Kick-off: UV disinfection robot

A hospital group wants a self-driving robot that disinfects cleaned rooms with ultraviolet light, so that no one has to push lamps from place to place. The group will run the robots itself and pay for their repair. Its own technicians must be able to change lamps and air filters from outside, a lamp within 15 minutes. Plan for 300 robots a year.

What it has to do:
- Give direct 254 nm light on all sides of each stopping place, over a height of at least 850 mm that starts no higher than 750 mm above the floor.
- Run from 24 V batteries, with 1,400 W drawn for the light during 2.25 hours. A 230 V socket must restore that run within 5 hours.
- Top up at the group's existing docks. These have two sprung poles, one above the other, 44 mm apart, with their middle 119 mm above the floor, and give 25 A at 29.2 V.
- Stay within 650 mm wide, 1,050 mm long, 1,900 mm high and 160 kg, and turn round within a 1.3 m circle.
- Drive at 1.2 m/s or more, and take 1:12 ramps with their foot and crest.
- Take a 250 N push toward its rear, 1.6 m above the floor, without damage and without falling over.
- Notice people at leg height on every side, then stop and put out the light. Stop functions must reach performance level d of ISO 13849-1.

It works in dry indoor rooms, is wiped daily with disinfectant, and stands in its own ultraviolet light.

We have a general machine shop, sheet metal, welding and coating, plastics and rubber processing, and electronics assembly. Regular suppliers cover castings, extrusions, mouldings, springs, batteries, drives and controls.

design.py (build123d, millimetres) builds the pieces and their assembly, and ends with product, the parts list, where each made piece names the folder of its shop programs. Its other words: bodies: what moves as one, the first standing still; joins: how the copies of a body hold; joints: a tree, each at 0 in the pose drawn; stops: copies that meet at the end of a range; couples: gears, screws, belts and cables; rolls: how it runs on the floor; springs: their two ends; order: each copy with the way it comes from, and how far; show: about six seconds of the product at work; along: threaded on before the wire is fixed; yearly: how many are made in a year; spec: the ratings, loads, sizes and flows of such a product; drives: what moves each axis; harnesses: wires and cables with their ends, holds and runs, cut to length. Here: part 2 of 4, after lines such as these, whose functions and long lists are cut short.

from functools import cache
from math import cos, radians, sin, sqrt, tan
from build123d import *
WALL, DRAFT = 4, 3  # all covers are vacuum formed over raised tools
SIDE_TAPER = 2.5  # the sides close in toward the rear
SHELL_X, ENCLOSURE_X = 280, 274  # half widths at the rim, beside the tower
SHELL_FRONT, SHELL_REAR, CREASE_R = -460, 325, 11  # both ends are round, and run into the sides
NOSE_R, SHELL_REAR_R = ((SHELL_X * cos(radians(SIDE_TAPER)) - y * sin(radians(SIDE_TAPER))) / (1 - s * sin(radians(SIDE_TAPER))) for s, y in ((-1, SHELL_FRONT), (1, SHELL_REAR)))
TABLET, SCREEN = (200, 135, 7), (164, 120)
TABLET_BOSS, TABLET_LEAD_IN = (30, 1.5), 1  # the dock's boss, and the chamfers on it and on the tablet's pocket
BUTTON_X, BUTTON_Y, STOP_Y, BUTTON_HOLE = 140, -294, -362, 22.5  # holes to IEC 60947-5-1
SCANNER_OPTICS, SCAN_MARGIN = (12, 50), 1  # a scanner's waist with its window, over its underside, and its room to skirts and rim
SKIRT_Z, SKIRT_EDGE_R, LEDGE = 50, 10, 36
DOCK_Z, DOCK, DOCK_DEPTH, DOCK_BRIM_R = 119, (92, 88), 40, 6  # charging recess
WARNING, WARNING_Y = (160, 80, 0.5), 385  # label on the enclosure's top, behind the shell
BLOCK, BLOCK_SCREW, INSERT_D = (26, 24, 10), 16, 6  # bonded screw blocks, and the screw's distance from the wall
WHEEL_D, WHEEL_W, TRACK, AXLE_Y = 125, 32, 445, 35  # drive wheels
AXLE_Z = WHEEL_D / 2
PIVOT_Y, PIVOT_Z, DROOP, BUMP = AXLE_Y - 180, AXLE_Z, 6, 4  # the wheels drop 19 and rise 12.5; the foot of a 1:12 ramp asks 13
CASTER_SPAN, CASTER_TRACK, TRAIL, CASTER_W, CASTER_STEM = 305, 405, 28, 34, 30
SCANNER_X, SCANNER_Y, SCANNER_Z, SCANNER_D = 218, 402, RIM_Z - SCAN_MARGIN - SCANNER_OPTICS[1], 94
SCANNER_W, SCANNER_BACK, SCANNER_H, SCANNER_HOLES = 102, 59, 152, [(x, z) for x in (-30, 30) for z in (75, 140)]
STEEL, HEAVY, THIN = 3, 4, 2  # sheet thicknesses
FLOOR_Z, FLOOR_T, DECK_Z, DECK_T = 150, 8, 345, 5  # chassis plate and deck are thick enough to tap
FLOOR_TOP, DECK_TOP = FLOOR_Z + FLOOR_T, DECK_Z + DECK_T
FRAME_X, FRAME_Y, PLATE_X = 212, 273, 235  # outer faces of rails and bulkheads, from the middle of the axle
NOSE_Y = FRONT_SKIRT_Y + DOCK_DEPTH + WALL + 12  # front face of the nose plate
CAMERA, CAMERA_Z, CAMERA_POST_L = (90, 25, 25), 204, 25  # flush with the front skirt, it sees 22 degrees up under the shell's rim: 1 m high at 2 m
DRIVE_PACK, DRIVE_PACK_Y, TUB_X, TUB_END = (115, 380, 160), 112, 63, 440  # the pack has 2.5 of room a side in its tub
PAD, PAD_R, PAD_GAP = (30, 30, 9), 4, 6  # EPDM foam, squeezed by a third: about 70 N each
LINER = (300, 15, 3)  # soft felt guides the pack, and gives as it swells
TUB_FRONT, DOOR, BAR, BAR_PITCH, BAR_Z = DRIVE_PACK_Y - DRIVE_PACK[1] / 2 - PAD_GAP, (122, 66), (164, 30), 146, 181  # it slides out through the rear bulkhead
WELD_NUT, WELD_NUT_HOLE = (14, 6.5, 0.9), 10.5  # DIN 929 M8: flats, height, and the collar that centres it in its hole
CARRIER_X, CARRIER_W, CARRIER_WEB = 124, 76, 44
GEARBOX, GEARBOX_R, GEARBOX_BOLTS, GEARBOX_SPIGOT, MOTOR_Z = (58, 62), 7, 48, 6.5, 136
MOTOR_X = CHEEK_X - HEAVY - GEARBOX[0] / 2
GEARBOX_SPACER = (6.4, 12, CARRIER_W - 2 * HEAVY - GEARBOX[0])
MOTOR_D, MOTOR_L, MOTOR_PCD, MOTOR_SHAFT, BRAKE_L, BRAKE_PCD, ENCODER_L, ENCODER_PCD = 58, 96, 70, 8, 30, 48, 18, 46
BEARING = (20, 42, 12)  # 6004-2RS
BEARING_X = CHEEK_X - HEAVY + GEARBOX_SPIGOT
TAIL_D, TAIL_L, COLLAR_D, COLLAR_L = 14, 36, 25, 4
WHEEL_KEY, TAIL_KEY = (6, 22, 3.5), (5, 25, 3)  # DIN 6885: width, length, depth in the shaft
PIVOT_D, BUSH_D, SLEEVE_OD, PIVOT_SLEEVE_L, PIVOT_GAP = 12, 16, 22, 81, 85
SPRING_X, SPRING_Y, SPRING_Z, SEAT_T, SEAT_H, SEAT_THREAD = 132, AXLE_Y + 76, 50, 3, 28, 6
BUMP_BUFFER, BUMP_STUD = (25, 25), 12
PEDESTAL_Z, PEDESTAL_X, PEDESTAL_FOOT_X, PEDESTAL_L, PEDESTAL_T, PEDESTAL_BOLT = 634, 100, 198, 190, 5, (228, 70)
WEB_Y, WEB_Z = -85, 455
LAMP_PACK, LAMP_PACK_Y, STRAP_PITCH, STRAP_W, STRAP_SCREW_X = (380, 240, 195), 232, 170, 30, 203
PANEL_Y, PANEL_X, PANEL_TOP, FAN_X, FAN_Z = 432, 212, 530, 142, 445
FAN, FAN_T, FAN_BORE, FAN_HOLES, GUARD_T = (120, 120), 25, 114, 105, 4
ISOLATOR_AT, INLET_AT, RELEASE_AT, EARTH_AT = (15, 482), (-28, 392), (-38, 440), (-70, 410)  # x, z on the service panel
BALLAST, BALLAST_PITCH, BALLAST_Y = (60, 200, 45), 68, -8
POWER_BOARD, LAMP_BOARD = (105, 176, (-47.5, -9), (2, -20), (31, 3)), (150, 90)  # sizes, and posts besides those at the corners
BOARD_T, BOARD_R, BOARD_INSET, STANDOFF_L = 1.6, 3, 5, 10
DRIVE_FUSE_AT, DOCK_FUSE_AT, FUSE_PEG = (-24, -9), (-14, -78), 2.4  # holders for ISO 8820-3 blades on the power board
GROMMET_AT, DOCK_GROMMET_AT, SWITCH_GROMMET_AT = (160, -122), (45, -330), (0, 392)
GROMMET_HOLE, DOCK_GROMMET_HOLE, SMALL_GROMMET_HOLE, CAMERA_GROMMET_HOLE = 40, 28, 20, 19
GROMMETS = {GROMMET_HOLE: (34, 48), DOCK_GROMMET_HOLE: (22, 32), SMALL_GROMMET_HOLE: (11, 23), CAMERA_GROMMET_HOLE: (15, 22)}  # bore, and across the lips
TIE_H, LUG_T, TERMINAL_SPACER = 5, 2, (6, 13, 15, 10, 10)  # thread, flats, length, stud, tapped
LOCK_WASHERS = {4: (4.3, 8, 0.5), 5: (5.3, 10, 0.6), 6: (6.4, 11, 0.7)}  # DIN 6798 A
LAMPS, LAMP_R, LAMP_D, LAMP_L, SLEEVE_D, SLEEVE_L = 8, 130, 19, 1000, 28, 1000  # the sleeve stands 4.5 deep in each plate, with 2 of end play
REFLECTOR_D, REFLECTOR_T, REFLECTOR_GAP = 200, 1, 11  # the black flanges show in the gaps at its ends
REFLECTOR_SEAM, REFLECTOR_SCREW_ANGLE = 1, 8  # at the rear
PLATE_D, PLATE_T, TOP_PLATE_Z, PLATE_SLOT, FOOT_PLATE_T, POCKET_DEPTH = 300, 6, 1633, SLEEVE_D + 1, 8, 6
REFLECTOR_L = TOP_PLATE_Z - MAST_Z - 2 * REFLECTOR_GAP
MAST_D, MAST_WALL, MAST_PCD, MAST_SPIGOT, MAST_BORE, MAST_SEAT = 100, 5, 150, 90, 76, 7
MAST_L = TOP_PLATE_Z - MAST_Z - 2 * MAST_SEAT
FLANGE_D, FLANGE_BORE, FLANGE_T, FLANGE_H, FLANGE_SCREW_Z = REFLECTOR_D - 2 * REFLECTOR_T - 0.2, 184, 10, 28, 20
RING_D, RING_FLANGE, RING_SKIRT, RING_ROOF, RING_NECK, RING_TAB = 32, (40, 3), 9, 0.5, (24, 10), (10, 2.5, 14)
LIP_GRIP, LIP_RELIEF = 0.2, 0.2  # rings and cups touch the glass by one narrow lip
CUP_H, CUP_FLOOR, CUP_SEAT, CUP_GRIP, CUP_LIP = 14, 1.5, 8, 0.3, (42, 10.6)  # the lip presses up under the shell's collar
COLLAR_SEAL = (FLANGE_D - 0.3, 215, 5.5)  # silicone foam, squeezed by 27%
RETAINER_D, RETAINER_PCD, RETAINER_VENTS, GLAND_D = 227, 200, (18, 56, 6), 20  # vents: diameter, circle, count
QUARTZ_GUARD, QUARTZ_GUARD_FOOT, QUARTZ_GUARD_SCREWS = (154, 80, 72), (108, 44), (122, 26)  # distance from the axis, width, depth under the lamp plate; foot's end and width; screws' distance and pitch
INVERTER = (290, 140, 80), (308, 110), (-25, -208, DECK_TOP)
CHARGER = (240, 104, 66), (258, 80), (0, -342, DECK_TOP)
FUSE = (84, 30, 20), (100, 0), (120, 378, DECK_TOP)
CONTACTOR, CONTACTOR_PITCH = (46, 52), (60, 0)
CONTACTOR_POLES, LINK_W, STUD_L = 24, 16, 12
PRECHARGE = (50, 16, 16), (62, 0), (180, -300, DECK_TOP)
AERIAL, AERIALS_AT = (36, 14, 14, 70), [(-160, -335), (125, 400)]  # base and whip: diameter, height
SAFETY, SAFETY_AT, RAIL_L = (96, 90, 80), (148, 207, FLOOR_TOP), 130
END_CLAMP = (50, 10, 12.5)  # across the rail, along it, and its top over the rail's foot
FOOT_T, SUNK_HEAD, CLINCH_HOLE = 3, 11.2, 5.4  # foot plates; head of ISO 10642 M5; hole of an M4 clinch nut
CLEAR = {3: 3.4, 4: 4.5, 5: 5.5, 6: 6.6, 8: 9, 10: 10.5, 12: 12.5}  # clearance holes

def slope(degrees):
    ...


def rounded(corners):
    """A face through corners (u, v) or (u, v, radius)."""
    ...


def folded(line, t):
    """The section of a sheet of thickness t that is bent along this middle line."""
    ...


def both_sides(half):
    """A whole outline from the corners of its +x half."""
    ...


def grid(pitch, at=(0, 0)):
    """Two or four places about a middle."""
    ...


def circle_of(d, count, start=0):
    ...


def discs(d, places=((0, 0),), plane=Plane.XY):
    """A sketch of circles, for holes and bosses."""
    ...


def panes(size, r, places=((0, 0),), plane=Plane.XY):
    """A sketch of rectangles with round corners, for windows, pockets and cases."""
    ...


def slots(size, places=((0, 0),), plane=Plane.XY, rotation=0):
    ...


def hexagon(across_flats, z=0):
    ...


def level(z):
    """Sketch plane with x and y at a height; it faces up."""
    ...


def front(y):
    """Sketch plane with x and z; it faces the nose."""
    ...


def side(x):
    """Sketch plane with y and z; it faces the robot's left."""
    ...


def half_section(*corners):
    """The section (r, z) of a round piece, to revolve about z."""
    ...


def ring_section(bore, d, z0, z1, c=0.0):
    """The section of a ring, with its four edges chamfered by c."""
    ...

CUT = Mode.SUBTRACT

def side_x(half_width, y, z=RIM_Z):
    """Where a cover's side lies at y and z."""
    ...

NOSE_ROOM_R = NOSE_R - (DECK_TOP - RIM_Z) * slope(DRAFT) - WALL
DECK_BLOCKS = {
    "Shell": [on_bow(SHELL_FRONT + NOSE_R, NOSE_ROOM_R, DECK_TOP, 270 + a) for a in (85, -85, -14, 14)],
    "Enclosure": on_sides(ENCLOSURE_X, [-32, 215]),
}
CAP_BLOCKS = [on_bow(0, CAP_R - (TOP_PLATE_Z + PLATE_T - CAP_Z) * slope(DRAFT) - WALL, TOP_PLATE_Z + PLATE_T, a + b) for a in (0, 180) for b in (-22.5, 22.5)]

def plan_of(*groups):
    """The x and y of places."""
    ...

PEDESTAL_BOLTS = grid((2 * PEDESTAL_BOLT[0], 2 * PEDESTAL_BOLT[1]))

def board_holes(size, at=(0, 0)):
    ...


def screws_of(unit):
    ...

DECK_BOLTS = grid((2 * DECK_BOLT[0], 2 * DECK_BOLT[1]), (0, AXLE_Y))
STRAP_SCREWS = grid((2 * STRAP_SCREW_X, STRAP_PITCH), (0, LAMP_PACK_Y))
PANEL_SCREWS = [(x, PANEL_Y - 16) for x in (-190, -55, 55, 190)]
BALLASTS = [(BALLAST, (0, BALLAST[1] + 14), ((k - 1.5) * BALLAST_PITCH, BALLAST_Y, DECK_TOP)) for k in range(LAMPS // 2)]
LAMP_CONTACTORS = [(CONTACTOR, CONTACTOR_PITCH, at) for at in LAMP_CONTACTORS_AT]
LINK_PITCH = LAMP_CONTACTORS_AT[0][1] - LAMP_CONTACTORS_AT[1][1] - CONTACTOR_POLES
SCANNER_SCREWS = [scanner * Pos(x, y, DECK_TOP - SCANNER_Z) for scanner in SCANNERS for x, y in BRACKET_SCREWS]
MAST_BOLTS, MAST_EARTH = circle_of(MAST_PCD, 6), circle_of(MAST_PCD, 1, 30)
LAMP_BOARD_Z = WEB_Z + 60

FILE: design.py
def make_deck():
    x = side_x(ENCLOSURE_X, 0, DECK_TOP) - WALL - 4
    rear = PANEL_Y + THIN
    outline = both_sides([(x, SHELL_FRONT + NOSE_R), (x, 0), (x - rear * slope(SIDE_TAPER), rear, 25)])
    with BuildPart() as deck:
        with BuildSketch():
            add(rounded(outline))
            add(discs(2 * (NOSE_ROOM_R - 4), [(0, SHELL_FRONT + NOSE_R)]))
            add(discs(GROMMET_HOLE, [GROMMET_AT]), mode=CUT)
            add(discs(SMALL_GROMMET_HOLE, [SWITCH_GROMMET_AT]), mode=CUT)
            add(slots((170, 7), [(k * BALLAST_PITCH, BALLAST_Y) for k in range(-2, 3)], rotation=90), mode=CUT)  # cooling air leaves between the ballasts
            add(slots((100, 8), [(u, -284) for u in (-110, 0, 110)] + [(u, -402) for u in (-58, 58)]), mode=CUT)  # and round inverter and charger
            add(discs(CLEAR[8], DECK_BOLTS + PEDESTAL_BOLTS), mode=CUT)
            add(discs(CLEAR[5], plan_of(*DECK_BLOCKS.values(), SCANNER_SCREWS)), mode=CUT)
            add(discs(8.7, STRAP_SCREWS), mode=CUT)  # clinch nuts
            add(discs(5, screws_of(INVERTER) + screws_of(CHARGER) + PANEL_SCREWS), mode=CUT)
            add(discs(4, [place for unit in (*BALLASTS, *LAMP_CONTACTORS, PRECHARGE, FUSE) for place in screws_of(unit)]), mode=CUT)
        extrude(amount=DECK_T)
        with Locations(*[(u, v, DECK_T) for u, v in plan_of(SCANNER_SCREWS)]):
            CounterSinkHole(CLEAR[5] / 2, SUNK_HEAD / 2, DECK_T, 90)
    return deck.part


PEDESTAL_H = PEDESTAL_Z - DECK_TOP
PEDESTAL_LINE = both_sides([(PEDESTAL_BOLT[0] + 12, PEDESTAL_T / 2), (PEDESTAL_FOOT_X, PEDESTAL_T / 2), (PEDESTAL_X, PEDESTAL_H - PEDESTAL_T / 2)])


def make_pedestal():
    with BuildPart() as pedestal:
        extrude(Plane.XZ * folded(PEDESTAL_LINE, PEDESTAL_T), PEDESTAL_L / 2, both=True)
        extrude(discs(CLEAR[8], PEDESTAL_BOLTS), PEDESTAL_T, mode=CUT)
        extrude(panes((20, 100), 6, grid((2 * PEDESTAL_LINE[0][0], 0))), PEDESTAL_T, mode=CUT)  # room for the enclosure's blocks
        extrude(discs(CLEAR[8], MAST_BOLTS, level(PEDESTAL_H)), -PEDESTAL_T, mode=CUT)
        extrude(discs(CLEAR[5], MAST_EARTH, level(PEDESTAL_H)), -PEDESTAL_T, mode=CUT)
        extrude(discs(MAST_BORE + 4, plane=level(PEDESTAL_H)), -PEDESTAL_T, mode=CUT)
    return pedestal.part


def make_pedestal_web():
    """Braces the pedestal's legs, and carries the lamp board; its y is the height over the deck."""
    lean = (PEDESTAL_FOOT_X - PEDESTAL_X) / (PEDESTAL_H - PEDESTAL_T)
    low, top = WEB_Z - DECK_TOP, PEDESTAL_H - PEDESTAL_T
    edge = [(PEDESTAL_FOOT_X - (z - PEDESTAL_T / 2) * lean - PEDESTAL_T / 2 * sqrt(1 + lean ** 2), z) for z in (low, top - 12)]
    with BuildPart() as web:
        with BuildSketch():
            add(rounded(both_sides([*edge, (PEDESTAL_X - 14, top)])))
            add(panes((130, 36), 14, [(0, top - 38)]), mode=CUT)
            add(discs(3, board_holes(LAMP_BOARD, (0, LAMP_BOARD_Z - DECK_TOP))), mode=CUT)
        extrude(amount=HEAVY)
    return web.part


def make_battery_tray():
    y = LAMP_PACK[1] / 2 + 3
    with BuildPart() as tray:
        extrude(Plane.YZ * folded([(-y, 22), (-y, THIN / 2), (y, THIN / 2), (y, 22)], THIN), LAMP_PACK[0] / 2 - 30, both=True)
        extrude(panes((2 * STRAP_SCREW_X + 20, STRAP_W), 4, grid((0, STRAP_PITCH))), THIN)
        extrude(panes((250, 150), 20), THIN, mode=CUT)
        extrude(discs(CLEAR[6], grid((2 * STRAP_SCREW_X, STRAP_PITCH))), THIN, mode=CUT)
    return tray.part


def make_battery_strap():
    x, top = LAMP_PACK[0] / 2 + THIN / 2 + 0.5, LAMP_PACK[2] + PAD_GAP + THIN / 2
    with BuildPart() as strap:
        extrude(Plane.XZ * folded(both_sides([(STRAP_SCREW_X + 10, THIN / 2), (x, THIN / 2), (x, top)]), THIN), STRAP_W / 2, both=True)
        extrude(discs(CLEAR[6] + 0.4, grid((2 * STRAP_SCREW_X, 0))), THIN, mode=CUT)
    return strap.part


def make_contactor_link():
    """Puts the two lamp contactors in series: 32 mm2 of copper for 58 A."""
    with BuildPart() as link:
        extrude(slots((LINK_PITCH + LINK_W, LINK_W), rotation=90), LUG_T)
        extrude(discs(CLEAR[6], grid((0, LINK_PITCH))), LUG_T, mode=CUT)
    return link.part


def make_service_panel():
    """Stands across the rear of the deck, in the robot's frame."""
    fans, face, y = grid((2 * FAN_X, 0), (0, FAN_Z)), front(PANEL_Y + THIN), PANEL_Y + THIN / 2
    with BuildPart() as panel:
        extrude(Plane.YZ * folded([(PANEL_Y - 26, DECK_TOP + THIN / 2), (y, DECK_TOP + THIN / 2), (y, PANEL_TOP)], THIN), PANEL_X, both=True)
        fillet(panel.edges().filter_by(Axis.Y).group_by(Axis.Z)[-1], 10)
        extrude(discs(CLEAR[5], PANEL_SCREWS, level(DECK_TOP)), THIN, mode=CUT)
        with BuildSketch(face):
            add(discs(FAN_BORE, fans))
            add(discs(CLEAR[4], [place for fan in fans for place in grid((FAN_HOLES, FAN_HOLES), fan)] + grid((52, 52), ISOLATOR_AT)))
            add(discs(44, [ISOLATOR_AT]))
            add(panes((27.6, 20), 2, [INLET_AT]))  # IEC 60320 C14
            add(discs(CLEAR[3], grid((40, 0), INLET_AT)))
            add(discs(BUTTON_HOLE, [RELEASE_AT]))
            add(discs(5, [EARTH_AT]))
        extrude(amount=THIN, mode=CUT)
    return panel.part


def board(size, *pegs):
    with BuildPart() as laminate:
        extrude(panes(size[:2], BOARD_R), BOARD_T)
        extrude(discs(3.2, board_holes(size)), BOARD_T, mode=CUT)
        if pegs:
            extrude(discs(FUSE_PEG, pegs), BOARD_T, mode=CUT)
    return laminate.part


def make_power_board():
    return board(POWER_BOARD, DRIVE_FUSE_AT, DOCK_FUSE_AT)


def make_lamp_board():
    return board(LAMP_BOARD)


# ================================================================ tower
LAMP_PLACES = circle_of(2 * LAMP_R, LAMPS)
LAMP_SEATS = [Rot(0, 0, 360 * k / LAMPS) * Pos(LAMP_R, 0) for k in range(LAMPS)]  # x points outward
RETAINER_SCREWS = circle_of(RETAINER_PCD, 4, 22.5)
GUARD_HOLES = grid((0, QUARTZ_GUARD_SCREWS[1]), (QUARTZ_GUARD_SCREWS[0], 0))
GUARD_SEATS = [Rot(0, 0, a + b) for a in (90, 270) for b in (-22.5, 22.5)]  # behind and in front, between the lamps and clear of the cap's screws
GUARD_SCREWS = [seat * Pos(x, y) for seat in GUARD_SEATS for x, y in GUARD_HOLES]
SEAM_SCREWS = [Rot(0, 0, s * REFLECTOR_SCREW_ANGLE) * Pos(0, REFLECTOR_D / 2) * Rot(-90, 0, 0) for s in (-1, 1)]


def make_mast_tube():
    with BuildPart() as tube:
        revolve(ring_section(MAST_D - 2 * MAST_WALL, MAST_D, 0, MAST_L))
    return tube.part


FLANGE_INSIDE = [(FLANGE_BORE / 2 + 0.5, FLANGE_H), (FLANGE_BORE / 2, FLANGE_H - 0.5), (FLANGE_BORE / 2, FLANGE_T), (MAST_D / 2 + 0.1, FLANGE_T), (MAST_D / 2 + 0.1, MAST_SEAT),
                 (MAST_BORE / 2, MAST_SEAT), (MAST_BORE / 2, -5)]
FLANGE_SPIGOT = [(MAST_SPIGOT / 2 - 1, -5), (MAST_SPIGOT / 2 - 0.05, -4), (MAST_SPIGOT / 2 - 0.05, 0), (FLANGE_D / 2 - 1, 0), (FLANGE_D / 2, 1)]
FLANGE_RIM = [(FLANGE_D / 2 - 1, FLANGE_H), (FLANGE_D / 2, FLANGE_H - 2)]


def make_mast_flange():
    """A cup at each end of the mast: its spigot centres a lamp plate, and its rim the reflector."""
    with BuildPart() as flange:
        revolve(half_section(*FLANGE_INSIDE, *FLANGE_SPIGOT, *reversed(FLANGE_RIM)))
        extrude(discs(8, MAST_BOLTS), FLANGE_T, mode=CUT)
        extrude(discs(5, MAST_EARTH), FLANGE_T, mode=CUT)
        with Locations(*[Pos(0, 0, FLANGE_SCREW_Z) * screw for screw in SEAM_SCREWS]):
            Cylinder(2, 24, mode=CUT)
    return flange.part


def mast_plate():
    """The outline that both plates of the tower share, with the mast's register and bolts."""
    return discs(PLATE_D) - discs(MAST_SPIGOT) - discs(CLEAR[8], MAST_BOLTS)


def make_foot_plate():
    """Each lamp and sleeve stands, in its cup, on the floor of a blind pocket."""
    outline = mast_plate()
    with BuildPart() as plate:
        extrude(outline, FOOT_PLATE_T)
        extrude(discs(CLEAR[5], MAST_EARTH), FOOT_PLATE_T, mode=CUT)
        extrude(discs(RING_D, LAMP_PLACES, level(FOOT_PLATE_T)), -POCKET_DEPTH, mode=CUT)
    return plate.part


def lamp_plate_blank(bore):
    """Each bore opens outward in a slot that passes the bare sleeve, but not its ring; the cap's rim shuts the slots."""
    outline = mast_plate()
    with BuildPart() as plate:
        with BuildSketch():
            add(outline)
            with Locations(*LAMP_SEATS):
                Circle(bore / 2, mode=CUT)
                Rectangle(RING_D, PLATE_SLOT, align=(Align.MIN, Align.CENTER), mode=CUT)
            add(discs(CLEAR[5], plan_of(CAP_BLOCKS)), mode=CUT)
            add(discs(4, RETAINER_SCREWS), mode=CUT)
            add(discs(6, plan_of(GUARD_SCREWS)), mode=CUT)
        extrude(amount=PLATE_T)
    return plate.part


def make_lamp_plate():
    blank = lamp_plate_blank(RING_D)
    with BuildPart() as plate:
        add(blank)
        extrude(discs(RING_FLANGE[0], LAMP_PLACES, level(PLATE_T)), -RING_FLANGE[1], mode=CUT)
    return plate.part


def lip(d, z):
    """A narrow lip at z in a bore that is otherwise clear of the diameter d, from below upward."""
    free, tight = d / 2 + LIP_RELIEF, d / 2 - LIP_GRIP
    return [(free, z - 1), (tight, z - 0.3), (tight, z + 0.3), (free, z + 1)]


def make_foot_cup():
    """Cushions the feet of sleeve and lamp on the pocket's floor, and seals on the sleeve and under the shell's collar."""
    r, sleeve, lamp, boss, (lip_d, lip_z) = (RING_D + CUP_GRIP) / 2, SLEEVE_D / 2 + LIP_RELIEF, LAMP_D / 2 + LIP_RELIEF, RING_NECK[0] / 2, CUP_LIP
    outside = [(0, 0), (r - 0.5, 0), (r, 0.5), (r, POCKET_DEPTH + 0.3), (lip_d / 2, lip_z - 0.8), (lip_d / 2 - 0.5, lip_z), (r, POCKET_DEPTH + 1.8), (r, CUP_H)]
    inside = [(0, CUP_FLOOR), (6.5, CUP_FLOOR), (6.5, CUP_SEAT), (lamp, CUP_SEAT), (lamp, CUP_H - 2), (lamp + 0.8, CUP_H - 1), (boss - 0.8, CUP_H - 1), (boss, CUP_H - 2), (boss, CUP_FLOOR),
              (sleeve, CUP_FLOOR), *lip(SLEEVE_D, CUP_H - 1)]
    with BuildPart() as cup:
        revolve(half_section(*outside, *reversed(inside)))
    return cup.part


def make_cushion_ring():
    """Holds the sleeve's head in the plate, whose top is z = 0. The lamp slides freely in its neck, which grips the socket.
    Half a turn by its tabs brings the flat of its flange to the retainer, and it pulls out."""
    (flange_d, flange_t), (neck_d, neck_h), r = RING_FLANGE, RING_NECK, RING_D / 2
    sleeve, lamp, shoulder = SLEEVE_D / 2 + LIP_RELIEF, LAMP_D / 2 + LIP_RELIEF, RING_ROOF + 2.5
    outside = [(r - 0.8, -RING_SKIRT), (r, 1.5 - RING_SKIRT), (r, -flange_t), (flange_d / 2, -flange_t), (flange_d / 2, 0), (r, 0), (r, shoulder), (neck_d / 2, shoulder), (neck_d / 2, neck_h)]
    inside = [(sleeve + 0.5, -RING_SKIRT), (sleeve, 1 - RING_SKIRT), *lip(SLEEVE_D, -(PLATE_T + flange_t) / 2), (sleeve, RING_ROOF), (lamp + 1, RING_ROOF), (lamp, RING_ROOF + 1), *lip(LAMP_D, neck_h - 1)]
    tabs = (discs(RING_D) - discs(RING_D - 2 * RING_TAB[1])) & panes((RING_TAB[0], flange_d), 0)
    with BuildPart() as ring:
        revolve(half_section(*outside, *reversed(inside)))
        extrude(level(shoulder) * tabs, RING_TAB[2] - shoulder, dir=(0, 0, 1))
        extrude(panes((r, flange_d), 0, [(1.5 * r + 0.3, 0)]), -flange_t, mode=CUT)
    return ring.part


def make_collar_seal():
    """Hugs the mast's lower flange, and shuts the gap round the reflector from under the collar."""
    with BuildPart() as seal:
        revolve(ring_section(*COLLAR_SEAL[:2], 0, COLLAR_SEAL[2]))
    return seal.part


def make_retainer():
    """Laps the rings' flanges, and carries the gland from which the lamp leads hang; its vents let the fans' air up the mast into the cap."""
    with BuildPart() as retainer:
        with BuildSketch():
            Circle(RETAINER_D / 2)
            Circle(GLAND_D / 2 + 0.2, mode=CUT)
            add(discs(18, MAST_BOLTS), mode=CUT)
            add(discs(RETAINER_VENTS[0], circle_of(*RETAINER_VENTS[1:])), mode=CUT)
            add(discs(CLEAR[4], RETAINER_SCREWS), mode=CUT)
        extrude(amount=THIN)
    return retainer.part


REFLECTOR_SCREW_Z = (FLANGE_SCREW_Z - REFLECTOR_GAP, REFLECTOR_L - FLANGE_SCREW_Z + REFLECTOR_GAP)


def make_quartz_guard():
    """Hangs on spacers under the lamp plate, between two sleeves, and leaves their ways out free; x points outward, and z = 0 is the plate's underside."""
    (x, width, depth), (end, neck), top = QUARTZ_GUARD, QUARTZ_GUARD_FOOT, -GEARBOX_SPACER[2]
    with BuildPart() as guard:
        extrude(Plane.XZ * folded([(end, top - HEAVY / 2), (x, top - HEAVY / 2), (x, -depth)], HEAVY), width / 2, both=True)
        extrude(Plane.YZ * rounded(both_sides([(neck / 2, top), (neck / 2, top - 14, 4), (width / 2, top - 14, 8), (width / 2, -depth, 8)])), 200, mode=Mode.INTERSECT)
        extrude(discs(CLEAR[6], GUARD_HOLES, level(top)), -HEAVY, mode=CUT)
    return guard.part


def make_reflector():
    with BuildPart() as reflector:
        revolve(ring_section(REFLECTOR_D - 2 * REFLECTOR_T, REFLECTOR_D, 0, REFLECTOR_L).rotate(Axis.Z, 90 + REFLECTOR_SEAM / 2), revolution_arc=360 - REFLECTOR_SEAM)
        with Locations(*[Pos(0, 0, z) * screw for z in REFLECTOR_SCREW_Z for screw in SEAM_SCREWS]):
            Cylinder(CLEAR[4] / 2, 6, mode=CUT)
    return reflector.part


# ================================================================ standard parts
CAP_HEADS = {3: (5.5, 2.5), 4: (7, 3), 5: (8.5, 4), 6: (10, 5), 8: (13, 6)}  # ISO 4762: head, key
BUTTON_HEADS = {3: (5.7, 1.65, 2), 4: (7.6, 2.2, 2.5), 5: (9.5, 2.75, 3), 6: (10.5, 3.3, 4), 8: (14, 4.4, 5)}  # ISO 7380: head, height, key
NUTS = {3: (5.5, 2.4), 5: (8, 4.7), 6: (10, 5.2), 8: (13, 6.8), 10: (16, 8.4), 12: (18, 10.8)}  # ISO 4032: flats, height
LOCK_NUTS = {3: 4, 5: 6.2, 6: 7, 10: 11.4, 12: 14.4}
NUT_FLANGES = {6: 14.2, 8: 17.9}  # DIN 6923


def shank(d, length):
    tip = min(0.12 * d, 0.6)
    return [(0, -length), (d / 2 - tip, -length), (d / 2, tip - length), (d / 2, 0)]


def make_cap_screw(d, length):
    head, key = CAP_HEADS[d]
    with BuildPart() as screw:
        revolve(half_section(*shank(d, length), (head / 2, 0), (head / 2, 0.9 * d), (0.45 * head, d), (0, d)))
        extrude(hexagon(key, d), -0.55 * d, mode=CUT)
    return screw.part


def make_button_screw(d, length):
    head, height, key = BUTTON_HEADS[d]
    with BuildPart() as screw:
        revolve(half_section(*shank(d, length), (head / 2, 0), (head / 2, 0.25 * height), (0.25 * head, height), (0, height)))
        extrude(hexagon(key, height), -0.6 * height, mode=CUT)
    return screw.part


def make_rod(d, length):
    with BuildPart() as rod:
        revolve(half_section(*shank(d, length), (0, 0)))
    return rod.part


def make_sunk_screw():
    with BuildPart() as screw:
        revolve(half_section(*shank(5, 16)[:-1], (2.5, 2.5 - SUNK_HEAD / 2), (SUNK_HEAD / 2, 0), (0, 0)))
        extrude(hexagon(3), -2.2, mode=CUT)
    return screw.part


def make_nut(d, flats=None, height=None):
    flats, height = (flats, height) if flats else NUTS[d]
    with BuildPart() as nut:
        extrude(hexagon(flats), height)
        extrude(discs(d), height, mode=CUT)
    return nut.part


def make_weld_nut():
    flats, height, collar_h = WELD_NUT
    with BuildPart() as nut:
        extrude(hexagon(flats), height)
        extrude(discs(WELD_NUT_HOLE - 0.1), -collar_h)
        extrude(discs(8), height, both=True, mode=CUT)
    return nut.part


def make_lock_nut(d):
    flats, height = NUTS[d]
    with BuildPart() as nut:
        extrude(hexagon(flats), height)
        revolve(half_section((0, height), (0.47 * flats, height), (0.4 * flats, LOCK_NUTS[d]), (0, LOCK_NUTS[d])))
        extrude(discs(d), LOCK_NUTS[d], mode=CUT)
    return nut.part


def make_flange_nut(d):
    with BuildPart() as nut:
        extrude(hexagon(NUTS[d][0]), d)
        extrude(discs(NUT_FLANGES[d]), 1.2)
        extrude(discs(d), d, mode=CUT)
    return nut.part


def make_ring(bore, d, height, edge=0.0):
    """A washer, a bearing's ring or a seal."""
    with BuildPart() as ring:
        revolve(ring_section(bore, d, 0, height, edge))
    return ring.part


def make_flanged_bush(bore, d, length, flange_d, flange_t):
    """A plain bearing or a clinch nut; its flange stands on z = 0."""
    with BuildPart() as bush:
        revolve(half_section((bore / 2, -length), (d / 2, -length), (d / 2, 0), (flange_d / 2, 0), (flange_d / 2, flange_t), (bore / 2, flange_t)))
    return bush.part


def make_insert():
    with BuildPart() as insert:
        revolve(ring_section(5, INSERT_D, -8, 0))
    return insert.part


def make_earth_stud():
    with BuildPart() as stud:
        extrude(discs(5), 16)
    return stud.part


def make_standoff(d, flats, length, stud, tapped):
    with BuildPart() as standoff:
        extrude(hexagon(flats), length)
        extrude(discs(d), -stud)
        extrude(discs(d, plane=level(length)), -tapped, mode=CUT)
    return standoff.part


def make_key(width, length, _depth):
    with BuildPart() as key:
        extrude(slots((length, width), plane=Plane.YZ, rotation=90), width)
    return key.part


def make_pivot_screw():
    """ISO 7379, 12 x 90; the origin is on its shoulder."""
    with BuildPart() as screw:
        revolve(half_section(*shank(10, 16), (PIVOT_D / 2 - 0.02, 0), (PIVOT_D / 2 - 0.02, 90), (9, 90), (9, 98), (8, 99), (0, 99)))
        extrude(hexagon(6, 99), -5, mode=CUT)
    return screw.part


def make_bump_buffer():
    with BuildPart() as buffer:
        extrude(discs(BUMP_BUFFER[0]), BUMP_BUFFER[1])
        extrude(discs(SEAT_THREAD), -BUMP_STUD)
    return buffer.part


def make_grommet(hole, t):
    r, (bore, lip) = hole / 2, (d / 2 for d in GROMMETS[hole])
    with BuildPart() as grommet:
        revolve(half_section((bore, -3, 2), (lip, -3, 1), (lip, 0), (r, 0), (r, t), (lip, t), (lip, t + 3, 1), (bore, t + 3, 2)))
    return grommet.part


def make_gland():
    with BuildPart() as gland:
        extrude(hexagon(24), 16)
        revolve(half_section((0, 16), (11.5, 16), (11.5, 24, 5), (0, 24)))
        extrude(discs(GLAND_D), -8)
        extrude(discs(11), 30, both=True, mode=CUT)
    return gland.part


def make_tub_liner():
    with BuildPart() as liner:
        extrude(panes(LINER, 0), LINER[2])
    return liner.part


def make_warning_label():
    with BuildPart() as label:
        extrude(panes(WARNING, 4), WARNING[2])
    return label.part


def make_tie_mount():
    with BuildPart() as mount:
        extrude(panes((19, 19), 2), 1.5)
        extrude(panes((10, 10), 1), TIE_H)
        extrude(panes((5, 2), 0, [(0, 2.5)], Plane.XZ), 6, both=True, mode=CUT)
    return mount.part


# ================================================================ bought units
UP, DOWN, LEFT, RIGHT, AHEAD, BEHIND = (0, 0, 1), (0, 0, -1), (1, 0, 0), (-1, 0, 0), (0, -1, 0), (0, 1, 0)
# Plugs: width along the row, height (0: round), depth in the socket.
PLUGS = {"XT30": (10.2, 5.2, 6), "XT60": (15.5, 8.2, 8), "MR30": (11.7, 5.5, 6), "SB50": (35.5, 16, 15), "Micro-Fit 2x1": (6.9, 3.9, 6), "Micro-Fit 2x2": (6.9, 6.9, 6), "Micro-Fit 2x3": (9.9, 6.9, 6),
         "Micro-Fit 2x5": (15.9, 6.9, 6), "Mini-Fit 2x3": (13.8, 9.6, 9), "Mini-Fit 2x4": (18, 9.6, 9), "JST XH 2": (7.3, 5.7, 5),
         "pluggable 3.81 6": (23.7, 11, 6), "pluggable 3.81 10": (38.9, 11, 6), "pluggable 3.81 12": (46.5, 11, 6), "pluggable 5.08 3": (15.3, 15, 8),
         "M12 4": (15, 0, 9), "M12 8": (15, 0, 9), "RJ45": (13.5, 13, 13), "SMA": (8, 0, 4), "USB-A": (16, 8, 12), "USB-C": (12, 6.5, 6.5), "barrel": (9.5, 0, 9.5)}
# Each unit's sockets, in its own frame: plug, mouth, way out, row
PORTS = {
    "Motor": {"phases": ("MR30", (0, -38, 72), AHEAD, LEFT), "hall": ("Micro-Fit 2x3", (0, -38, 86), AHEAD, LEFT)},
    "Brake": {"coil": ("Micro-Fit 2x1", (0, -36, 18), AHEAD, LEFT)},
    "Encoder": {"signal": ("Micro-Fit 2x2", (0, -30, 9), AHEAD, LEFT), "safe": ("Micro-Fit 2x2", (0, 30, 9), BEHIND, LEFT)},
    "Drive battery": {"power": ("XT60", (32, DRIVE_PACK[1] / 2, 150), BEHIND, LEFT), "wake": ("Micro-Fit 2x1", (-32, DRIVE_PACK[1] / 2, 150), BEHIND, LEFT)},
    "Motor controller": {"power": ("XT60", (0, -70, 22), AHEAD, LEFT), "bus": ("Micro-Fit 2x2", (28, -70, 14), AHEAD, LEFT), "sto": ("Micro-Fit 2x2", (0, 70, 14), BEHIND, LEFT),
                         "left phases": ("MR30", (56, -55, 12), LEFT, BEHIND), "right phases": ("MR30", (-56, -55, 12), RIGHT, BEHIND),
                         "left signal": ("Micro-Fit 2x5", (56, -50, 25), LEFT, BEHIND), "right signal": ("Micro-Fit 2x5", (-56, -50, 25), RIGHT, BEHIND)},
    "Computer": {"bus": ("Micro-Fit 2x2", (-30, -62, 22), AHEAD, LEFT), "usb": ("USB-A", (36, -62, 38), AHEAD, LEFT), "scanner": ("RJ45", (0, -62, 36), AHEAD, LEFT),
                 "lan": ("RJ45", (-36, 62, 26), BEHIND, LEFT)},
    "Router": {"power": ("barrel", (30, -25, 28), UP, LEFT), "lan": ("RJ45", (-24, -45, 16), AHEAD, LEFT), "scanner": ("RJ45", (30, 10, 28), UP, LEFT),
               "front aerial": ("SMA", (-38, -30, 28), UP, LEFT), "rear aerial": ("SMA", (-38, 30, 28), UP, LEFT)},
    "Aerial": {"coax": ("SMA", (0, AERIAL[0] / 2, -AERIAL[1] / 2), BEHIND, LEFT)},
    "Safety controller": {"bus": ("pluggable 3.81 12", (18, -45, 30), AHEAD, LEFT), "stop": ("pluggable 3.81 10", (-16, -45, 62), AHEAD, LEFT),
                          "front": ("pluggable 3.81 6", (26, -45, 62), AHEAD, LEFT), "rear": ("pluggable 3.81 6", (-48, 28, 76), RIGHT, BEHIND),
                          "motion": ("pluggable 3.81 12", (-48, -16, 76), RIGHT, BEHIND)},
    "Scanner": {"system": ("M12 8", (12, SCANNER_BACK, 108), BEHIND, LEFT), "data": ("M12 4", (-12, SCANNER_BACK, 108), BEHIND, LEFT)},
    "Depth camera": {"usb": ("USB-C", (0, 0, 0), DOWN, LEFT)},
    "Lamp battery": {"charge": ("SB50", (-163, -LAMP_PACK[1] / 2, 168), AHEAD, UP), "aux": ("Micro-Fit 2x2", (172, -LAMP_PACK[1] / 2, 178), AHEAD, LEFT),
                     "dock": ("XT60", (155, -LAMP_PACK[1] / 2, 36), AHEAD, LEFT), "wake": ("Micro-Fit 2x1", (-10, LAMP_PACK[1] / 2, 55), BEHIND, LEFT)},
    "Isolator": {"auxiliary": ("Micro-Fit 2x2", (18, -32, -18), AHEAD, LEFT)},
    "Inverter": {"mains": ("pluggable 5.08 3", (-100, 70, 55), BEHIND, LEFT), "remote": ("Micro-Fit 2x1", (-108, 45, 80), UP, LEFT)},
    "Charger": {"mains": ("pluggable 5.08 3", (-120, 0, 30), RIGHT, BEHIND), "out": ("SB50", (-85, 20, 66), UP, LEFT), "interlock": ("Micro-Fit 2x1", (120, 20, 40), LEFT, BEHIND),
                "drive": ("XT30", (120, -5, 20), LEFT, UP)},
    "Ballast": {"mains": ("Mini-Fit 2x3", (0, 70, BALLAST[2]), UP, LEFT), "lamps": ("Mini-Fit 2x4", (0, 8, BALLAST[2]), UP, BEHIND), "fault": ("JST XH 2", (0, -85, BALLAST[2]), UP, LEFT)},
    "Stop switch": {"contacts": ("Micro-Fit 2x2", (0, 0, -42), DOWN, LEFT)},
    "Button body": {"contacts": ("Micro-Fit 2x1", (0, 0, -32), DOWN, LEFT)},
    "Release switch": {"contacts": ("Micro-Fit 2x1", (0, 0, -32), DOWN, LEFT)},
    "Tablet dock": {"power": ("Micro-Fit 2x1", (0, 0, -22), DOWN, LEFT)},
}
# Stud terminals: the face under the lug, the stud's way, its size
STUDS = {
    "Contactor": {"rear": ((0, CONTACTOR_POLES / 2, CONTACTOR[1] + 4), UP, 6), "front": ((0, -CONTACTOR_POLES / 2, CONTACTOR[1] + 4), UP, 6)},
    "Fuse": {"in": ((25, 0, FUSE[0][2] + 4), UP, 8), "out": ((-25, 0, FUSE[0][2] + 4), UP, 8)},
    "Isolator": {"in": ((0, -16, -40), DOWN, 8), "out": ((0, 16, -40), DOWN, 8)},
    "Inverter": {"plus": ((122, -40, INVERTER[0][2] + 4), UP, 8), "minus": ((122, 40, INVERTER[0][2] + 4), UP, 8)},
    "Lamp battery": {"plus": ((145, LAMP_PACK[1] / 2 + 8, 100), BEHIND, 8), "minus": ((135, LAMP_PACK[1] / 2 + 8, 150), BEHIND, 8)},
}


def sockets(unit):
    """The hollows of a unit's sockets, each round the tongue that carries its contacts."""
    with BuildPart() as hollows:
        for plug, at, out, row in PORTS[unit].values():
            width, height, depth = PLUGS[plug]
            mouth = Plane(at, x_dir=row, z_dir=out)
            extrude(panes((width + 0.4, height + 0.4), 0, plane=mouth) if height else discs(width + 0.4, plane=mouth), -depth - 0.2)
            extrude(panes((width / 2, 1.5), 0, plane=mouth.offset(-1)), -depth, mode=CUT)
    return hollows.part


def studs(unit):
    """A unit's stud terminals on their bosses."""
    with BuildPart() as terminals:
        for at, way, d in STUDS[unit].values():
            extrude(discs(2 * d, plane=Plane(at, z_dir=way)), -9)
            extrude(discs(d, plane=Plane(at, z_dir=way)), STUD_L)
    return terminals.part


def make_cased(name, unit, fins=0, air_gap=0):
    """A unit in a box on a foot plate, with its sockets and terminals"""
    case, pitch, _ = unit
    hole = CLEAR[5 if name in ("Inverter", "Charger") else 4]
    with BuildPart() as box:
        extrude(panes(case, 4), case[2])
        chamfer(box.edges().group_by(Axis.Z)[-1], 1.5)
        extrude(panes([max(c, p + 14) for c, p in zip(case, pitch)], 4), FOOT_T)
        extrude(discs(hole, grid(pitch)), FOOT_T, mode=CUT)
        if fins:
            extrude(panes((5, case[1] - 24), 0, [(10 * (k - (fins - 1) / 2), 0) for k in range(fins)], level(case[2])), -5, mode=CUT)
        if air_gap:
            extrude(panes((case[0] + 2, case[1] - 16), 0), air_gap, mode=CUT)
        if name in PORTS:
            add(sockets(name), mode=CUT)
        if name in STUDS:
            add(studs(name))
    return box.part

def make_battery(name, size, grip=None):
    with BuildPart() as battery:
        extrude(panes(size, 8), size[2])
        chamfer(battery.edges().filter_by(Plane.XY), 4)
        if grip:
            extrude(panes(grip, 10, [(0, size[2] / 2 - 10)], front(size[1] / 2)), grip[2], mode=CUT)
            extrude(panes((grip[0], 14), 0, [(0, size[2] / 2 - 10)], front(size[1] / 2)), 8)
        add(sockets(name), mode=CUT)
        if name in STUDS:
            add(studs(name))
    return battery.part


def make_contactor():
    with BuildPart() as contactor:
        extrude(discs(CONTACTOR[0]), CONTACTOR[1])
        chamfer(contactor.edges().group_by(Axis.Z)[-1], 2)
        extrude(slots((CONTACTOR_PITCH[0] + 14, 20)), FOOT_T)
        extrude(discs(CLEAR[4], grid(CONTACTOR_PITCH)), FOOT_T, mode=CUT)
        extrude(panes((36, 2), 0), CONTACTOR[1] + 14)  # barrier between the poles
        add(studs("Contactor"))
    return contactor.part


def rail_section():
    """Top-hat rail, 35 x 7.5 to EN 60715."""
    return Plane.XZ * rounded(both_sides([(13.5, 0), (13.5, 6.5), (17.5, 6.5), (17.5, 7.5), (12.5, 7.5), (12.5, 1)]))


def make_din_rail():
    with BuildPart() as rail:
        extrude(rail_section(), RAIL_L / 2, both=True)
        extrude(discs(CLEAR[4], grid((0, RAIL_L - 18))), 1, mode=CUT)
    return rail.part


def make_end_clamp():
    """It hooks under both lips of the 35 mm rail to EN 60715, and its screw grips one of them"""
    width, length, top = END_CLAMP
    with BuildPart() as clamp:
        extrude(Plane.XZ * rounded(both_sides([(17.5, 7.5), (17.5, 6.5), (14.5, 6.5), (14.5, 4.5), (width / 2, 4.5, 1), (width / 2, top, 2)])), length / 2, both=True)
        extrude(discs(7, [(15, 0)], level(top)), 3)
        extrude(panes((7, 1), 0, [(15, 0)], level(top + 3)), -1.5, mode=CUT)
    return clamp.part


def make_safety_controller():
    with BuildPart() as controller:
        extrude(panes(SAFETY, 3, plane=level(7.5)), SAFETY[2])
        for s in (1, -1):
            extrude(Plane.XZ * rounded([(s * x, z) for x, z in ((17.5, 7.5), (17.5, 6.5), (16.9, 6.5), (18, 4), (19.5, 4), (19.5, 7.5))]), SAFETY[1] / 2 - 4, both=True)
        extrude(panes((SAFETY[0], 1), 0, [(0, y) for y in (-22.5, 0, 22.5)], level(7.5 + SAFETY[2])), -2, mode=CUT)  # four modules
        add(sockets("Safety controller"), mode=CUT)
    return controller.part


def make_scanner():
    """It hangs upside down: the lid of its optics is lowest, then the conical window, then the body."""
    r, (low, high) = SCANNER_D / 2, SCANNER_OPTICS
    with BuildPart() as scanner:
        revolve(half_section((0, 0), (r, 0, 3), (r, low - 1, 2), (r - 3, low), (r - 3, 21, 2), (r - 8, 23), (r - 2, high), (r, high), (r, SCANNER_H), (0, SCANNER_H)))
        extrude(panes((SCANNER_W, SCANNER_BACK), 5, [(0, SCANNER_BACK / 2)], level(58)), SCANNER_H - 58)
        extrude(discs(5, SCANNER_HOLES, front(SCANNER_BACK)), 9, mode=CUT)
        add(sockets("Scanner"), mode=CUT)
    return scanner.part


def make_aerial():
    """It hangs under the deck, outside the steel of the bay"""
    base_d, base_h, d, height = AERIAL
    with BuildPart() as aerial:
        extrude(panes((base_d, base_d), 10), -base_h)
        revolve(half_section((0, -base_h), (d / 2, -base_h), (d / 2 - 2, -height, 3), (0, -height)))
        add(sockets("Aerial"), mode=CUT)
    return aerial.part


def make_depth_camera():
    with BuildPart() as camera:
        extrude(slots(CAMERA[:2]), CAMERA[2])
        extrude(discs(9, [(x, 0) for x in (-32, -17, 8, 32)], level(CAMERA[2])), -1, mode=CUT)
        extrude(discs(3, grid((45, 0))), 6, mode=CUT)
        add(sockets("Depth camera"), mode=CUT)
    return camera.part


def make_caster_stem():
    """The fixed half of the swivel; the origin of both halves is on the floor."""
    with BuildPart() as stem:
        revolve(half_section((0, 132), (21, 132), (21, 138), (15, 138), (15, 143), (26, 143), (26, FLOOR_Z), (6, FLOOR_Z), (6, FLOOR_Z + CASTER_STEM), (0, FLOOR_Z + CASTER_STEM)))
    return stem.part


def make_caster_fork():
    half = CASTER_W / 2
    leg = [(-24, 122), (-24, 108), (TRAIL - 6, AXLE_Z - 22, 16), (TRAIL + 19, AXLE_Z - 10, 16), (TRAIL + 14, 122, 30), (20, 138), (0, 138)]
    with BuildPart() as fork:
        extrude(Plane.YZ * rounded(leg), half + 8, both=True)
        fillet(fork.edges().filter_by(Plane.YZ), 3)
        extrude(slots((88, 68), [(0, -14)], level(108), 90), 30)
        revolve(half_section((0, 130), (32, 130), (32, 142, 5), (0, 142)))
        revolve(half_section((0, 131.8), (21.2, 131.8), (21.2, 138.2), (15.2, 138.2), (15.2, 143), (0, 143)), mode=CUT)
        extrude(discs(WHEEL_D + 5, [(TRAIL, AXLE_Z)], Plane.YZ), half + 1, both=True, mode=CUT)
        extrude(discs(12, [(TRAIL, AXLE_Z)], Plane.YZ), half + 9, both=True)
    return fork.part


def make_caster_wheel():
    r, half = WHEEL_D / 2, CASTER_W / 2
    flank = [(6.05, half + 0.8), (16, half + 0.8), (18, half - 3), (r - 15, half - 3), (r - 13, half), (r, half, 10)]
    with BuildPart() as wheel:
        revolve(half_section(*flank, *[(u, -v, *rest) for u, v, *rest in reversed(flank)]))
    return wheel.part


GEARBOX_TOP = MOTOR_Z - AXLE_Z


def make_gearbox():
    """A planetary stage over a bevel stage; the origin is where the two axes cross, the spigot faces +x"""
    width, size = GEARBOX
    with BuildPart() as gearbox:
        extrude(panes((size, size), GEARBOX_R, plane=Plane.YZ), width / 2, both=True)
        extrude(discs(BEARING[1] - 0.04, plane=side(width / 2)), GEARBOX_SPIGOT)
        extrude(discs(54), GEARBOX_TOP)
        extrude(panes((width, width), 5, plane=level(GEARBOX_TOP)), -10)
        extrude(discs(22.1, plane=side(-10)), 50, mode=CUT)
        extrude(discs(46, plane=side(4)), 15, mode=CUT)
        extrude(discs(36, plane=side(width / 2 + 1)), 10, mode=CUT)
        extrude(discs(16.1, plane=level(12)), GEARBOX_TOP, mode=CUT)
        extrude(discs(44, plane=level(38)), 18, mode=CUT)
        extrude(discs(36, plane=level(GEARBOX_TOP)), -3, mode=CUT)
        for s in (1, -1):
            extrude(discs(6, grid((GEARBOX_BOLTS, GEARBOX_BOLTS)), side(s * width / 2)), -s * 15, mode=CUT)
        extrude(discs(4, circle_of(MOTOR_PCD, 4, 45), level(GEARBOX_TOP)), -10, mode=CUT)
    return gearbox.part


def make_gearbox_output():
    """The keyed hollow shaft with its crown wheel"""
    end = BEARING_X - COLLAR_L - MOTOR_X - 0.5
    with BuildPart() as output:
        revolve(half_section((TAIL_D / 2, -9.8), (11, -9.8), (11, 4.2), (13, 4.2), (22.5, 7.2), (22.5, 18.8), (11, 18.8), (11, end), (TAIL_D / 2, end)))
        extrude(panes((9.3, TAIL_KEY[0]), 0, [(4.65, 0)]), 40, both=True, mode=CUT)
    return output.part


def flatted(z, play=0.0):
    """The motor shaft's section, with its flat."""
    return discs(MOTOR_SHAFT + play, plane=level(z)) - panes((2, 10), 0, [(MOTOR_SHAFT / 2 + play / 2, 0)], level(z))


def make_gearbox_input():
    with BuildPart() as pinion:
        revolve(half_section((0, 13), (4, 13), (7.5, 24), (8, 24), (8, 38.1), (21.9, 38.1), (21.9, 55.9), (8, 55.9), (8, GEARBOX_TOP - 4), (0, GEARBOX_TOP - 4)))
        extrude(flatted(GEARBOX_TOP), -22, mode=CUT)
    return pinion.part


def make_motor():
    with BuildPart() as stator:
        extrude(discs(MOTOR_D - 1), MOTOR_L)
        extrude(panes((MOTOR_D, MOTOR_D), 5), 6)
        extrude(discs(35.96), -2.5)
        extrude(panes((22, 28), 2, [(0, 79)], Plane.XZ), 38)
        extrude(discs(33, plane=level(14)), MOTOR_L - 28, mode=CUT)
        extrude(discs(MOTOR_SHAFT + 0.1), 100, both=True, mode=CUT)
        extrude(discs(CLEAR[4], circle_of(MOTOR_PCD, 4, 45)), 6, mode=CUT)
        extrude(discs(3, circle_of(BRAKE_PCD, 3, 90), level(MOTOR_L)), -8, mode=CUT)
        add(sockets("Motor"), mode=CUT)
    return stator.part


def make_rotor():
    with BuildPart() as rotor:
        extrude(discs(32, plane=level(14.2)), MOTOR_L - 28.4)
        extrude(discs(MOTOR_SHAFT, plane=level(-3)), MOTOR_L + 3)
        extrude(flatted(-20), 20 + MOTOR_L + BRAKE_L + 12)
    return rotor.part


def make_brake():
    with BuildPart() as brake:
        extrude(discs(56), BRAKE_L)
        extrude(panes((14, 12), 2, [(0, 18)], Plane.XZ), 36)
        extrude(discs(39, plane=level(3)), 6, mode=CUT)
        extrude(discs(10), BRAKE_L, mode=CUT)
        extrude(discs(CLEAR[3], circle_of(BRAKE_PCD, 3, 90)), BRAKE_L, mode=CUT)
        extrude(discs(3, circle_of(ENCODER_PCD, 2), level(BRAKE_L)), -8, mode=CUT)
        add(sockets("Brake"), mode=CUT)
    return brake.part


def make_shaft_disc(d, t):
    """The brake's friction disc or the encoder's code disc"""
    with BuildPart() as disc:
        extrude(discs(d), t)
        extrude(flatted(0), t, mode=CUT)
    return disc.part


def make_encoder():
    with BuildPart() as encoder:
        extrude(discs(38), ENCODER_L)
        extrude(slots((ENCODER_PCD + 8, 9)), FOOT_T)
        extrude(panes((14, 12), 2, [(0, 9)], Plane.XZ), 30, both=True)
        extrude(discs(30, plane=level(4)), 6, mode=CUT)
        extrude(discs(10), 14, mode=CUT)
        extrude(discs(CLEAR[3], circle_of(ENCODER_PCD, 2)), FOOT_T, mode=CUT)
        add(sockets("Encoder"), mode=CUT)
    return encoder.part


def make_fan():
    with BuildPart() as frame:
        extrude(panes(FAN, 6), FAN_T)
        extrude(discs(FAN_BORE), FAN_T, mode=CUT)
        extrude(panes((116, 5), 0, plane=level(22)) + panes((5, 116), 0, plane=level(22)) + discs(42, plane=level(22)), 3)
        revolve(half_section((0, 8), (6, 8), (6, 12), (4, 12), (4, 22), (0, 22)))
        extrude(discs(4, grid((FAN_HOLES, FAN_HOLES))), FAN_T, mode=CUT)
    return frame.part


def make_impeller():
    """It draws through the filter and blows past the frame's struts into the module"""
    with BuildPart() as impeller:
        extrude(discs(42, plane=level(2)), 19.5)
        with Locations(*[Rot(0, 0, 360 * k / 7) * Pos(36.5, 0, 12) * Rot(-35, 0, 0) for k in range(7)]):
            Box(36, 26, 1.2)
        revolve(half_section((0, 7.8), (6.1, 7.8), (6.1, 12.2), (4.05, 12.2), (4.05, 22), (0, 22)), mode=CUT)
    return impeller.part


def make_fan_guard():
    with BuildPart() as guard:
        extrude(panes(FAN, 6), GUARD_T)
        extrude(panes((30, 7), 0, [(32 * i, 10 * k) for i in (-1, 0, 1) for k in range(-4, 5)]), GUARD_T, mode=CUT)
        extrude(discs(CLEAR[4], grid((FAN_HOLES, FAN_HOLES))), GUARD_T, mode=CUT)
    return guard.part


def make_isolator():
    with BuildPart() as switch:
        extrude(panes((64, 64), 6), -32)
        revolve(half_section((0, -12), (9, -12), (9, -6), (6, -6), (6, 0), (0, 0)), mode=CUT)
        extrude(discs(4, grid((52, 52))), -10, mode=CUT)
        add(sockets("Isolator"), mode=CUT)
        add(studs("Isolator"))
    return switch.part


def make_isolator_knob():
    with BuildPart() as knob:
        revolve(half_section((0, -11.9), (8.9, -11.9), (8.9, -6.1), (5.95, -6.1), (5.95, 0.2), (20, 0.2), (20, 9, 2), (0, 9)))
        extrude(slots((38, 10), plane=level(9), rotation=90), 16)
    return knob.part


INLET_PINS, INLET_DEPTH = {"L": (-7, -2), "E": (0, 2), "N": (7, -2)}, 17  # IEC 60320 C14, seen from outside: earth is the middle pin


def make_mains_inlet():
    with BuildPart() as inlet:
        extrude(slots((50, 22)), FOOT_T)
        extrude(discs(CLEAR[3], grid((40, 0))), FOOT_T, mode=CUT)
        extrude(panes((27, 19.4), 2), -INLET_DEPTH)
        extrude(level(FOOT_T) * rounded(both_sides([(12, -8), (12, 3), (7, 8)])), -17, mode=CUT)
        extrude(panes((2, 4), 0, INLET_PINS.values(), level(-14)), 14)
    return inlet.part


def make_switch_body(depth, bezel_d, bezel_h, bore_depth, name):
    """A 22 mm panel switch; the panel's face is z = 0."""
    with BuildPart() as body:
        revolve(half_section((0, -depth), (10, -depth), (10, -16), (11, -16), (11, 0), (bezel_d / 2, 0), (bezel_d / 2, bezel_h, 1.5), (8, bezel_h), (8, -4), (9, -4), (9, -bore_depth), (0, -bore_depth)))
        add(sockets(name), mode=CUT)
    return body.part


PLUNGER = [(0, -6), (8.9, -6), (8.9, -4), (7.95, -4)]


def make_button_cap():
    with BuildPart() as cap:
        revolve(half_section(*PLUNGER, (7.95, 4, 1), (0, 4)))
    return cap.part


def make_stop_knob():
    with BuildPart() as knob:
        revolve(half_section(*PLUNGER, (7.95, 7), (11, 7), (14, 22), (14, 26, 2.5), (0, 27)))
    return knob.part


def make_tablet_dock():
    r, height = TABLET_BOSS[0] / 2, TABLET_BOSS[1]
    with BuildPart() as dock:
        revolve(half_section((0, -22), (10, -22), (10, -14), (11, -14), (11, 0), (r, 0), (r, height - TABLET_LEAD_IN), (r - TABLET_LEAD_IN, height), (0, height)))
        add(sockets("Tablet dock"), mode=CUT)
    return dock.part


def make_tablet():
    r, depth = TABLET_BOSS[0] / 2 + 0.2, TABLET_BOSS[1] + 0.5
    with BuildPart() as tablet:
        extrude(panes(TABLET, 10), TABLET[2])
        fillet(tablet.edges().group_by(Axis.Z)[0], 3)
        chamfer(tablet.edges().group_by(Axis.Z)[-1], 0.6)
        extrude(panes(SCREEN, 0, plane=level(TABLET[2])), -1, mode=CUT)
        revolve(half_section((0, 0), (r + TABLET_LEAD_IN, 0), (r, TABLET_LEAD_IN), (r, depth), (0, depth)), mode=CUT)
    return tablet.part


def make_screen():
    with BuildPart() as screen:
        extrude(panes(SCREEN, 0, plane=level(TABLET[2])), -1)
    return screen.part


LAMP_PINS, LAMP_PIN = grid((6.35, 7.9)), (2.35, 7)  # G10q


def make_lamp():
    with BuildPart() as lamp:
        extrude(discs(LAMP_D), LAMP_L)
        chamfer(lamp.edges().filter_by(GeomType.CIRCLE), 0.5)
        extrude(discs(LAMP_PIN[0], LAMP_PINS, level(LAMP_L)), LAMP_PIN[1])
    return lamp.part


def make_lamp_socket():
    with BuildPart() as socket:
        extrude(discs(LAMP_D), 13)
        chamfer(socket.edges().group_by(Axis.Z)[-1], 2)
        extrude(discs(LAMP_PIN[0], LAMP_PINS), LAMP_PIN[1] + 1, mode=CUT)
    return socket.part


# ================================================================ where each copy stands, what holds it, and the order of assembly
# Screws in tapped metal are set with medium threadlocker, and shafts in their hubs with anti-seize.
# Service: filter mats are changed from outside. With the cap off and its socket and ring pulled, a lamp lifts 15 in its sleeve and leaves sideways.
# With the rear skirt and its bar off, the drive battery slides out to the rear. Each skirt comes off alone; a drive drops out on its pivot screw and rebound rod.
# Only for repairs does the shell slide up the tower, with the lamps out; the enclosure then draws off to the rear.
PLACES, BODIES, JOINS, JOINTS, STOPS, COUPLES, SPRINGS, DRIVES, WHEELS, ORDER = {}, {"chassis": []}, [], [], [], [], [], [], [], []
TIES = {}
OVER = Rot(180, 0, 0)
BACKWARD = Rot(0, 0, 180) * Rot(90, 0, 0)  # z to the rear, y up
FORWARD = Rot(90, 0, 0)  # z to the nose, y up


def place(piece, *locations, body="chassis"):
    """Notes copies of a piece, and gives their names."""
    known = PLACES.setdefault(piece, [])
    names = [f"{piece}-{len(known) + k + 1}" for k in range(len(locations))]
    known += locations
    BODIES.setdefault(body, []).extend(names)
    return names


def one(piece, location=Location(), body="chassis"):
    return place(piece, location, body=body)[0]


def where(copy):
    piece, _, number = copy.rpartition("-")
    return PLACES[piece][int(number) - 1]


def pattern(places, z=0, frame=Location(), turn=Location()):
    return [frame * Pos(x, y, z) * turn for x, y in places]


def point(frame, at=(0, 0, 0)):
    return [round(v, 3) for v in (frame * Pos(*at)).position]


def way(frame, direction=UP):
    return [round(v, 5) for v in (frame * Pos(*direction)).position - frame.position]


def put(names, direction=UP, travel=60, *onward):
    """A step of the order; onward: further moves on the way out."""
    step = {"put": [names] if isinstance(names, str) else names}
    return step | ({"path": [[travel * v for v in direction], *onward]} if onward else {"from": direction, "travel": travel})


def group(name, first, *steps):
    return {"group": name, "steps": [{"put": [first] if isinstance(first, str) else first}, *steps]}


def join(names, other, how):
    JOINS.extend([name, other, how] for name in ([names] if isinstance(names, str) else names))


def hinge(name, on, at, axis, **more):
    JOINTS.append({"name": name, "type": "hinge", "on": on, "moves": name, "at": at, "axis": axis, **more})


def screwed_down(name, unit, screw="Screw M4x8", aside=0):
    """Places a cased unit with its screws; aside: how far along y it is lowered, to pass a bulkhead's flange."""
    copy = one(name, Pos(*unit[2]))
    screws, onward = place(screw, *pattern(screws_of(unit), unit[2][2] + FOOT_T)), [(0, aside, 60), (0, 0, 100)] if aside else []
    ORDER.extend([put(copy, UP, 60 if aside else 220, *onward), put(screws, UP, 60, *onward)])
    return copy


def locked(fastener, d, locations, body="chassis", lugs=0):
    """The steps that fit screws or nuts over toothed washers, and over cable lugs of this thickness."""
    direction, rise = way(locations[0]), LOCK_WASHERS[d][2] + lugs
    return [put(place(f"Lock washer M{d}", *locations, body=body), direction, 25), put(place(fastener, *[at * Pos(0, 0, rise) for at in locations], body=body), direction, 25)]


def bonded_blocks(cover, locations):
    """The steps that bond a cover's blocks and set their inserts."""
    blocks, inserts = place("Cover block", *locations), place("Insert M5", *[at * OVER for at in locations])
    join(blocks, cover, "glue")
    JOINS.extend([insert, block, "press"] for insert, block in zip(inserts, blocks))  # knurled, and melted in
    return [*(put(block, way(at, RIGHT), 30) for block, at in zip(blocks, locations)), put(inserts, DOWN, 20)]


def cover_screws(locations, plate_t, *onward, travel=25):
    screw = "Button screw M5x16" if plate_t == FLOOR_T else "Button screw M5x12"
    return put(place(screw, *[at * Pos(0, 0, -plate_t) * OVER for at in locations]), DOWN, travel, *onward)


def tie_mount(name, on, at, facing, along=BEHIND, *onward):
    """The step that sticks a mount for a cable tie on a copy."""
    TIES[name] = one("Tie mount", Plane(at, x_dir=along, z_dir=facing).location)
    join(TIES[name], on, "glue")
    return put(TIES[name], facing, 12, *onward)


def panel_switch(name, body_piece, cap_piece, at, panel_t, travel):
    """Places a push switch with its ring nut, and gives its body and its steps."""
    body, cap, nut = one(body_piece, at), one(cap_piece, at, name), one("Ring nut", at * Pos(0, 0, -panel_t) * OVER)
    JOINTS.append({"name": name, "type": "slide", "on": "chassis", "moves": name, "at": point(at), "axis": way(at, DOWN), "range": [0, travel]})
    STOPS.extend({"joint": name, "at": end, "between": [cap, body]} for end in (0, travel))
    return body, [put([body, cap], way(at)), put(nut, way(at, DOWN), 45)]


# ---------------------------------------------------------------- chassis: MIG welded in a jig, then powder coated
PLATE = one("Chassis plate", Pos(0, 0, FLOOR_Z))
BULKHEADS = [one("Bulkhead", Pos(0, AXLE_Y, FLOOR_TOP)), one("Rear bulkhead", Pos(0, AXLE_Y, FLOOR_TOP) * Rot(0, 0, 180))]
RAILS = place("Side rail", *[Pos(0, AXLE_Y, FLOOR_TOP) * Rot(0, 0, a) for a in (0, 180)])
TUB = one("Battery tub", Pos(0, 0, SKIRT_Z))
CLEVISES = place("Pivot bracket", *[Pos(s * CARRIER_X, PIVOT_Y, PIVOT_Z) * Rot(0, 0, 90 - s * 90) for s in (1, -1)])
NOSE = Pos(0, NOSE_Y, DOCK_Z) * FORWARD
DOORWAY = Pos(0, AXLE_Y + FRAME_Y, BAR_Z) * BACKWARD
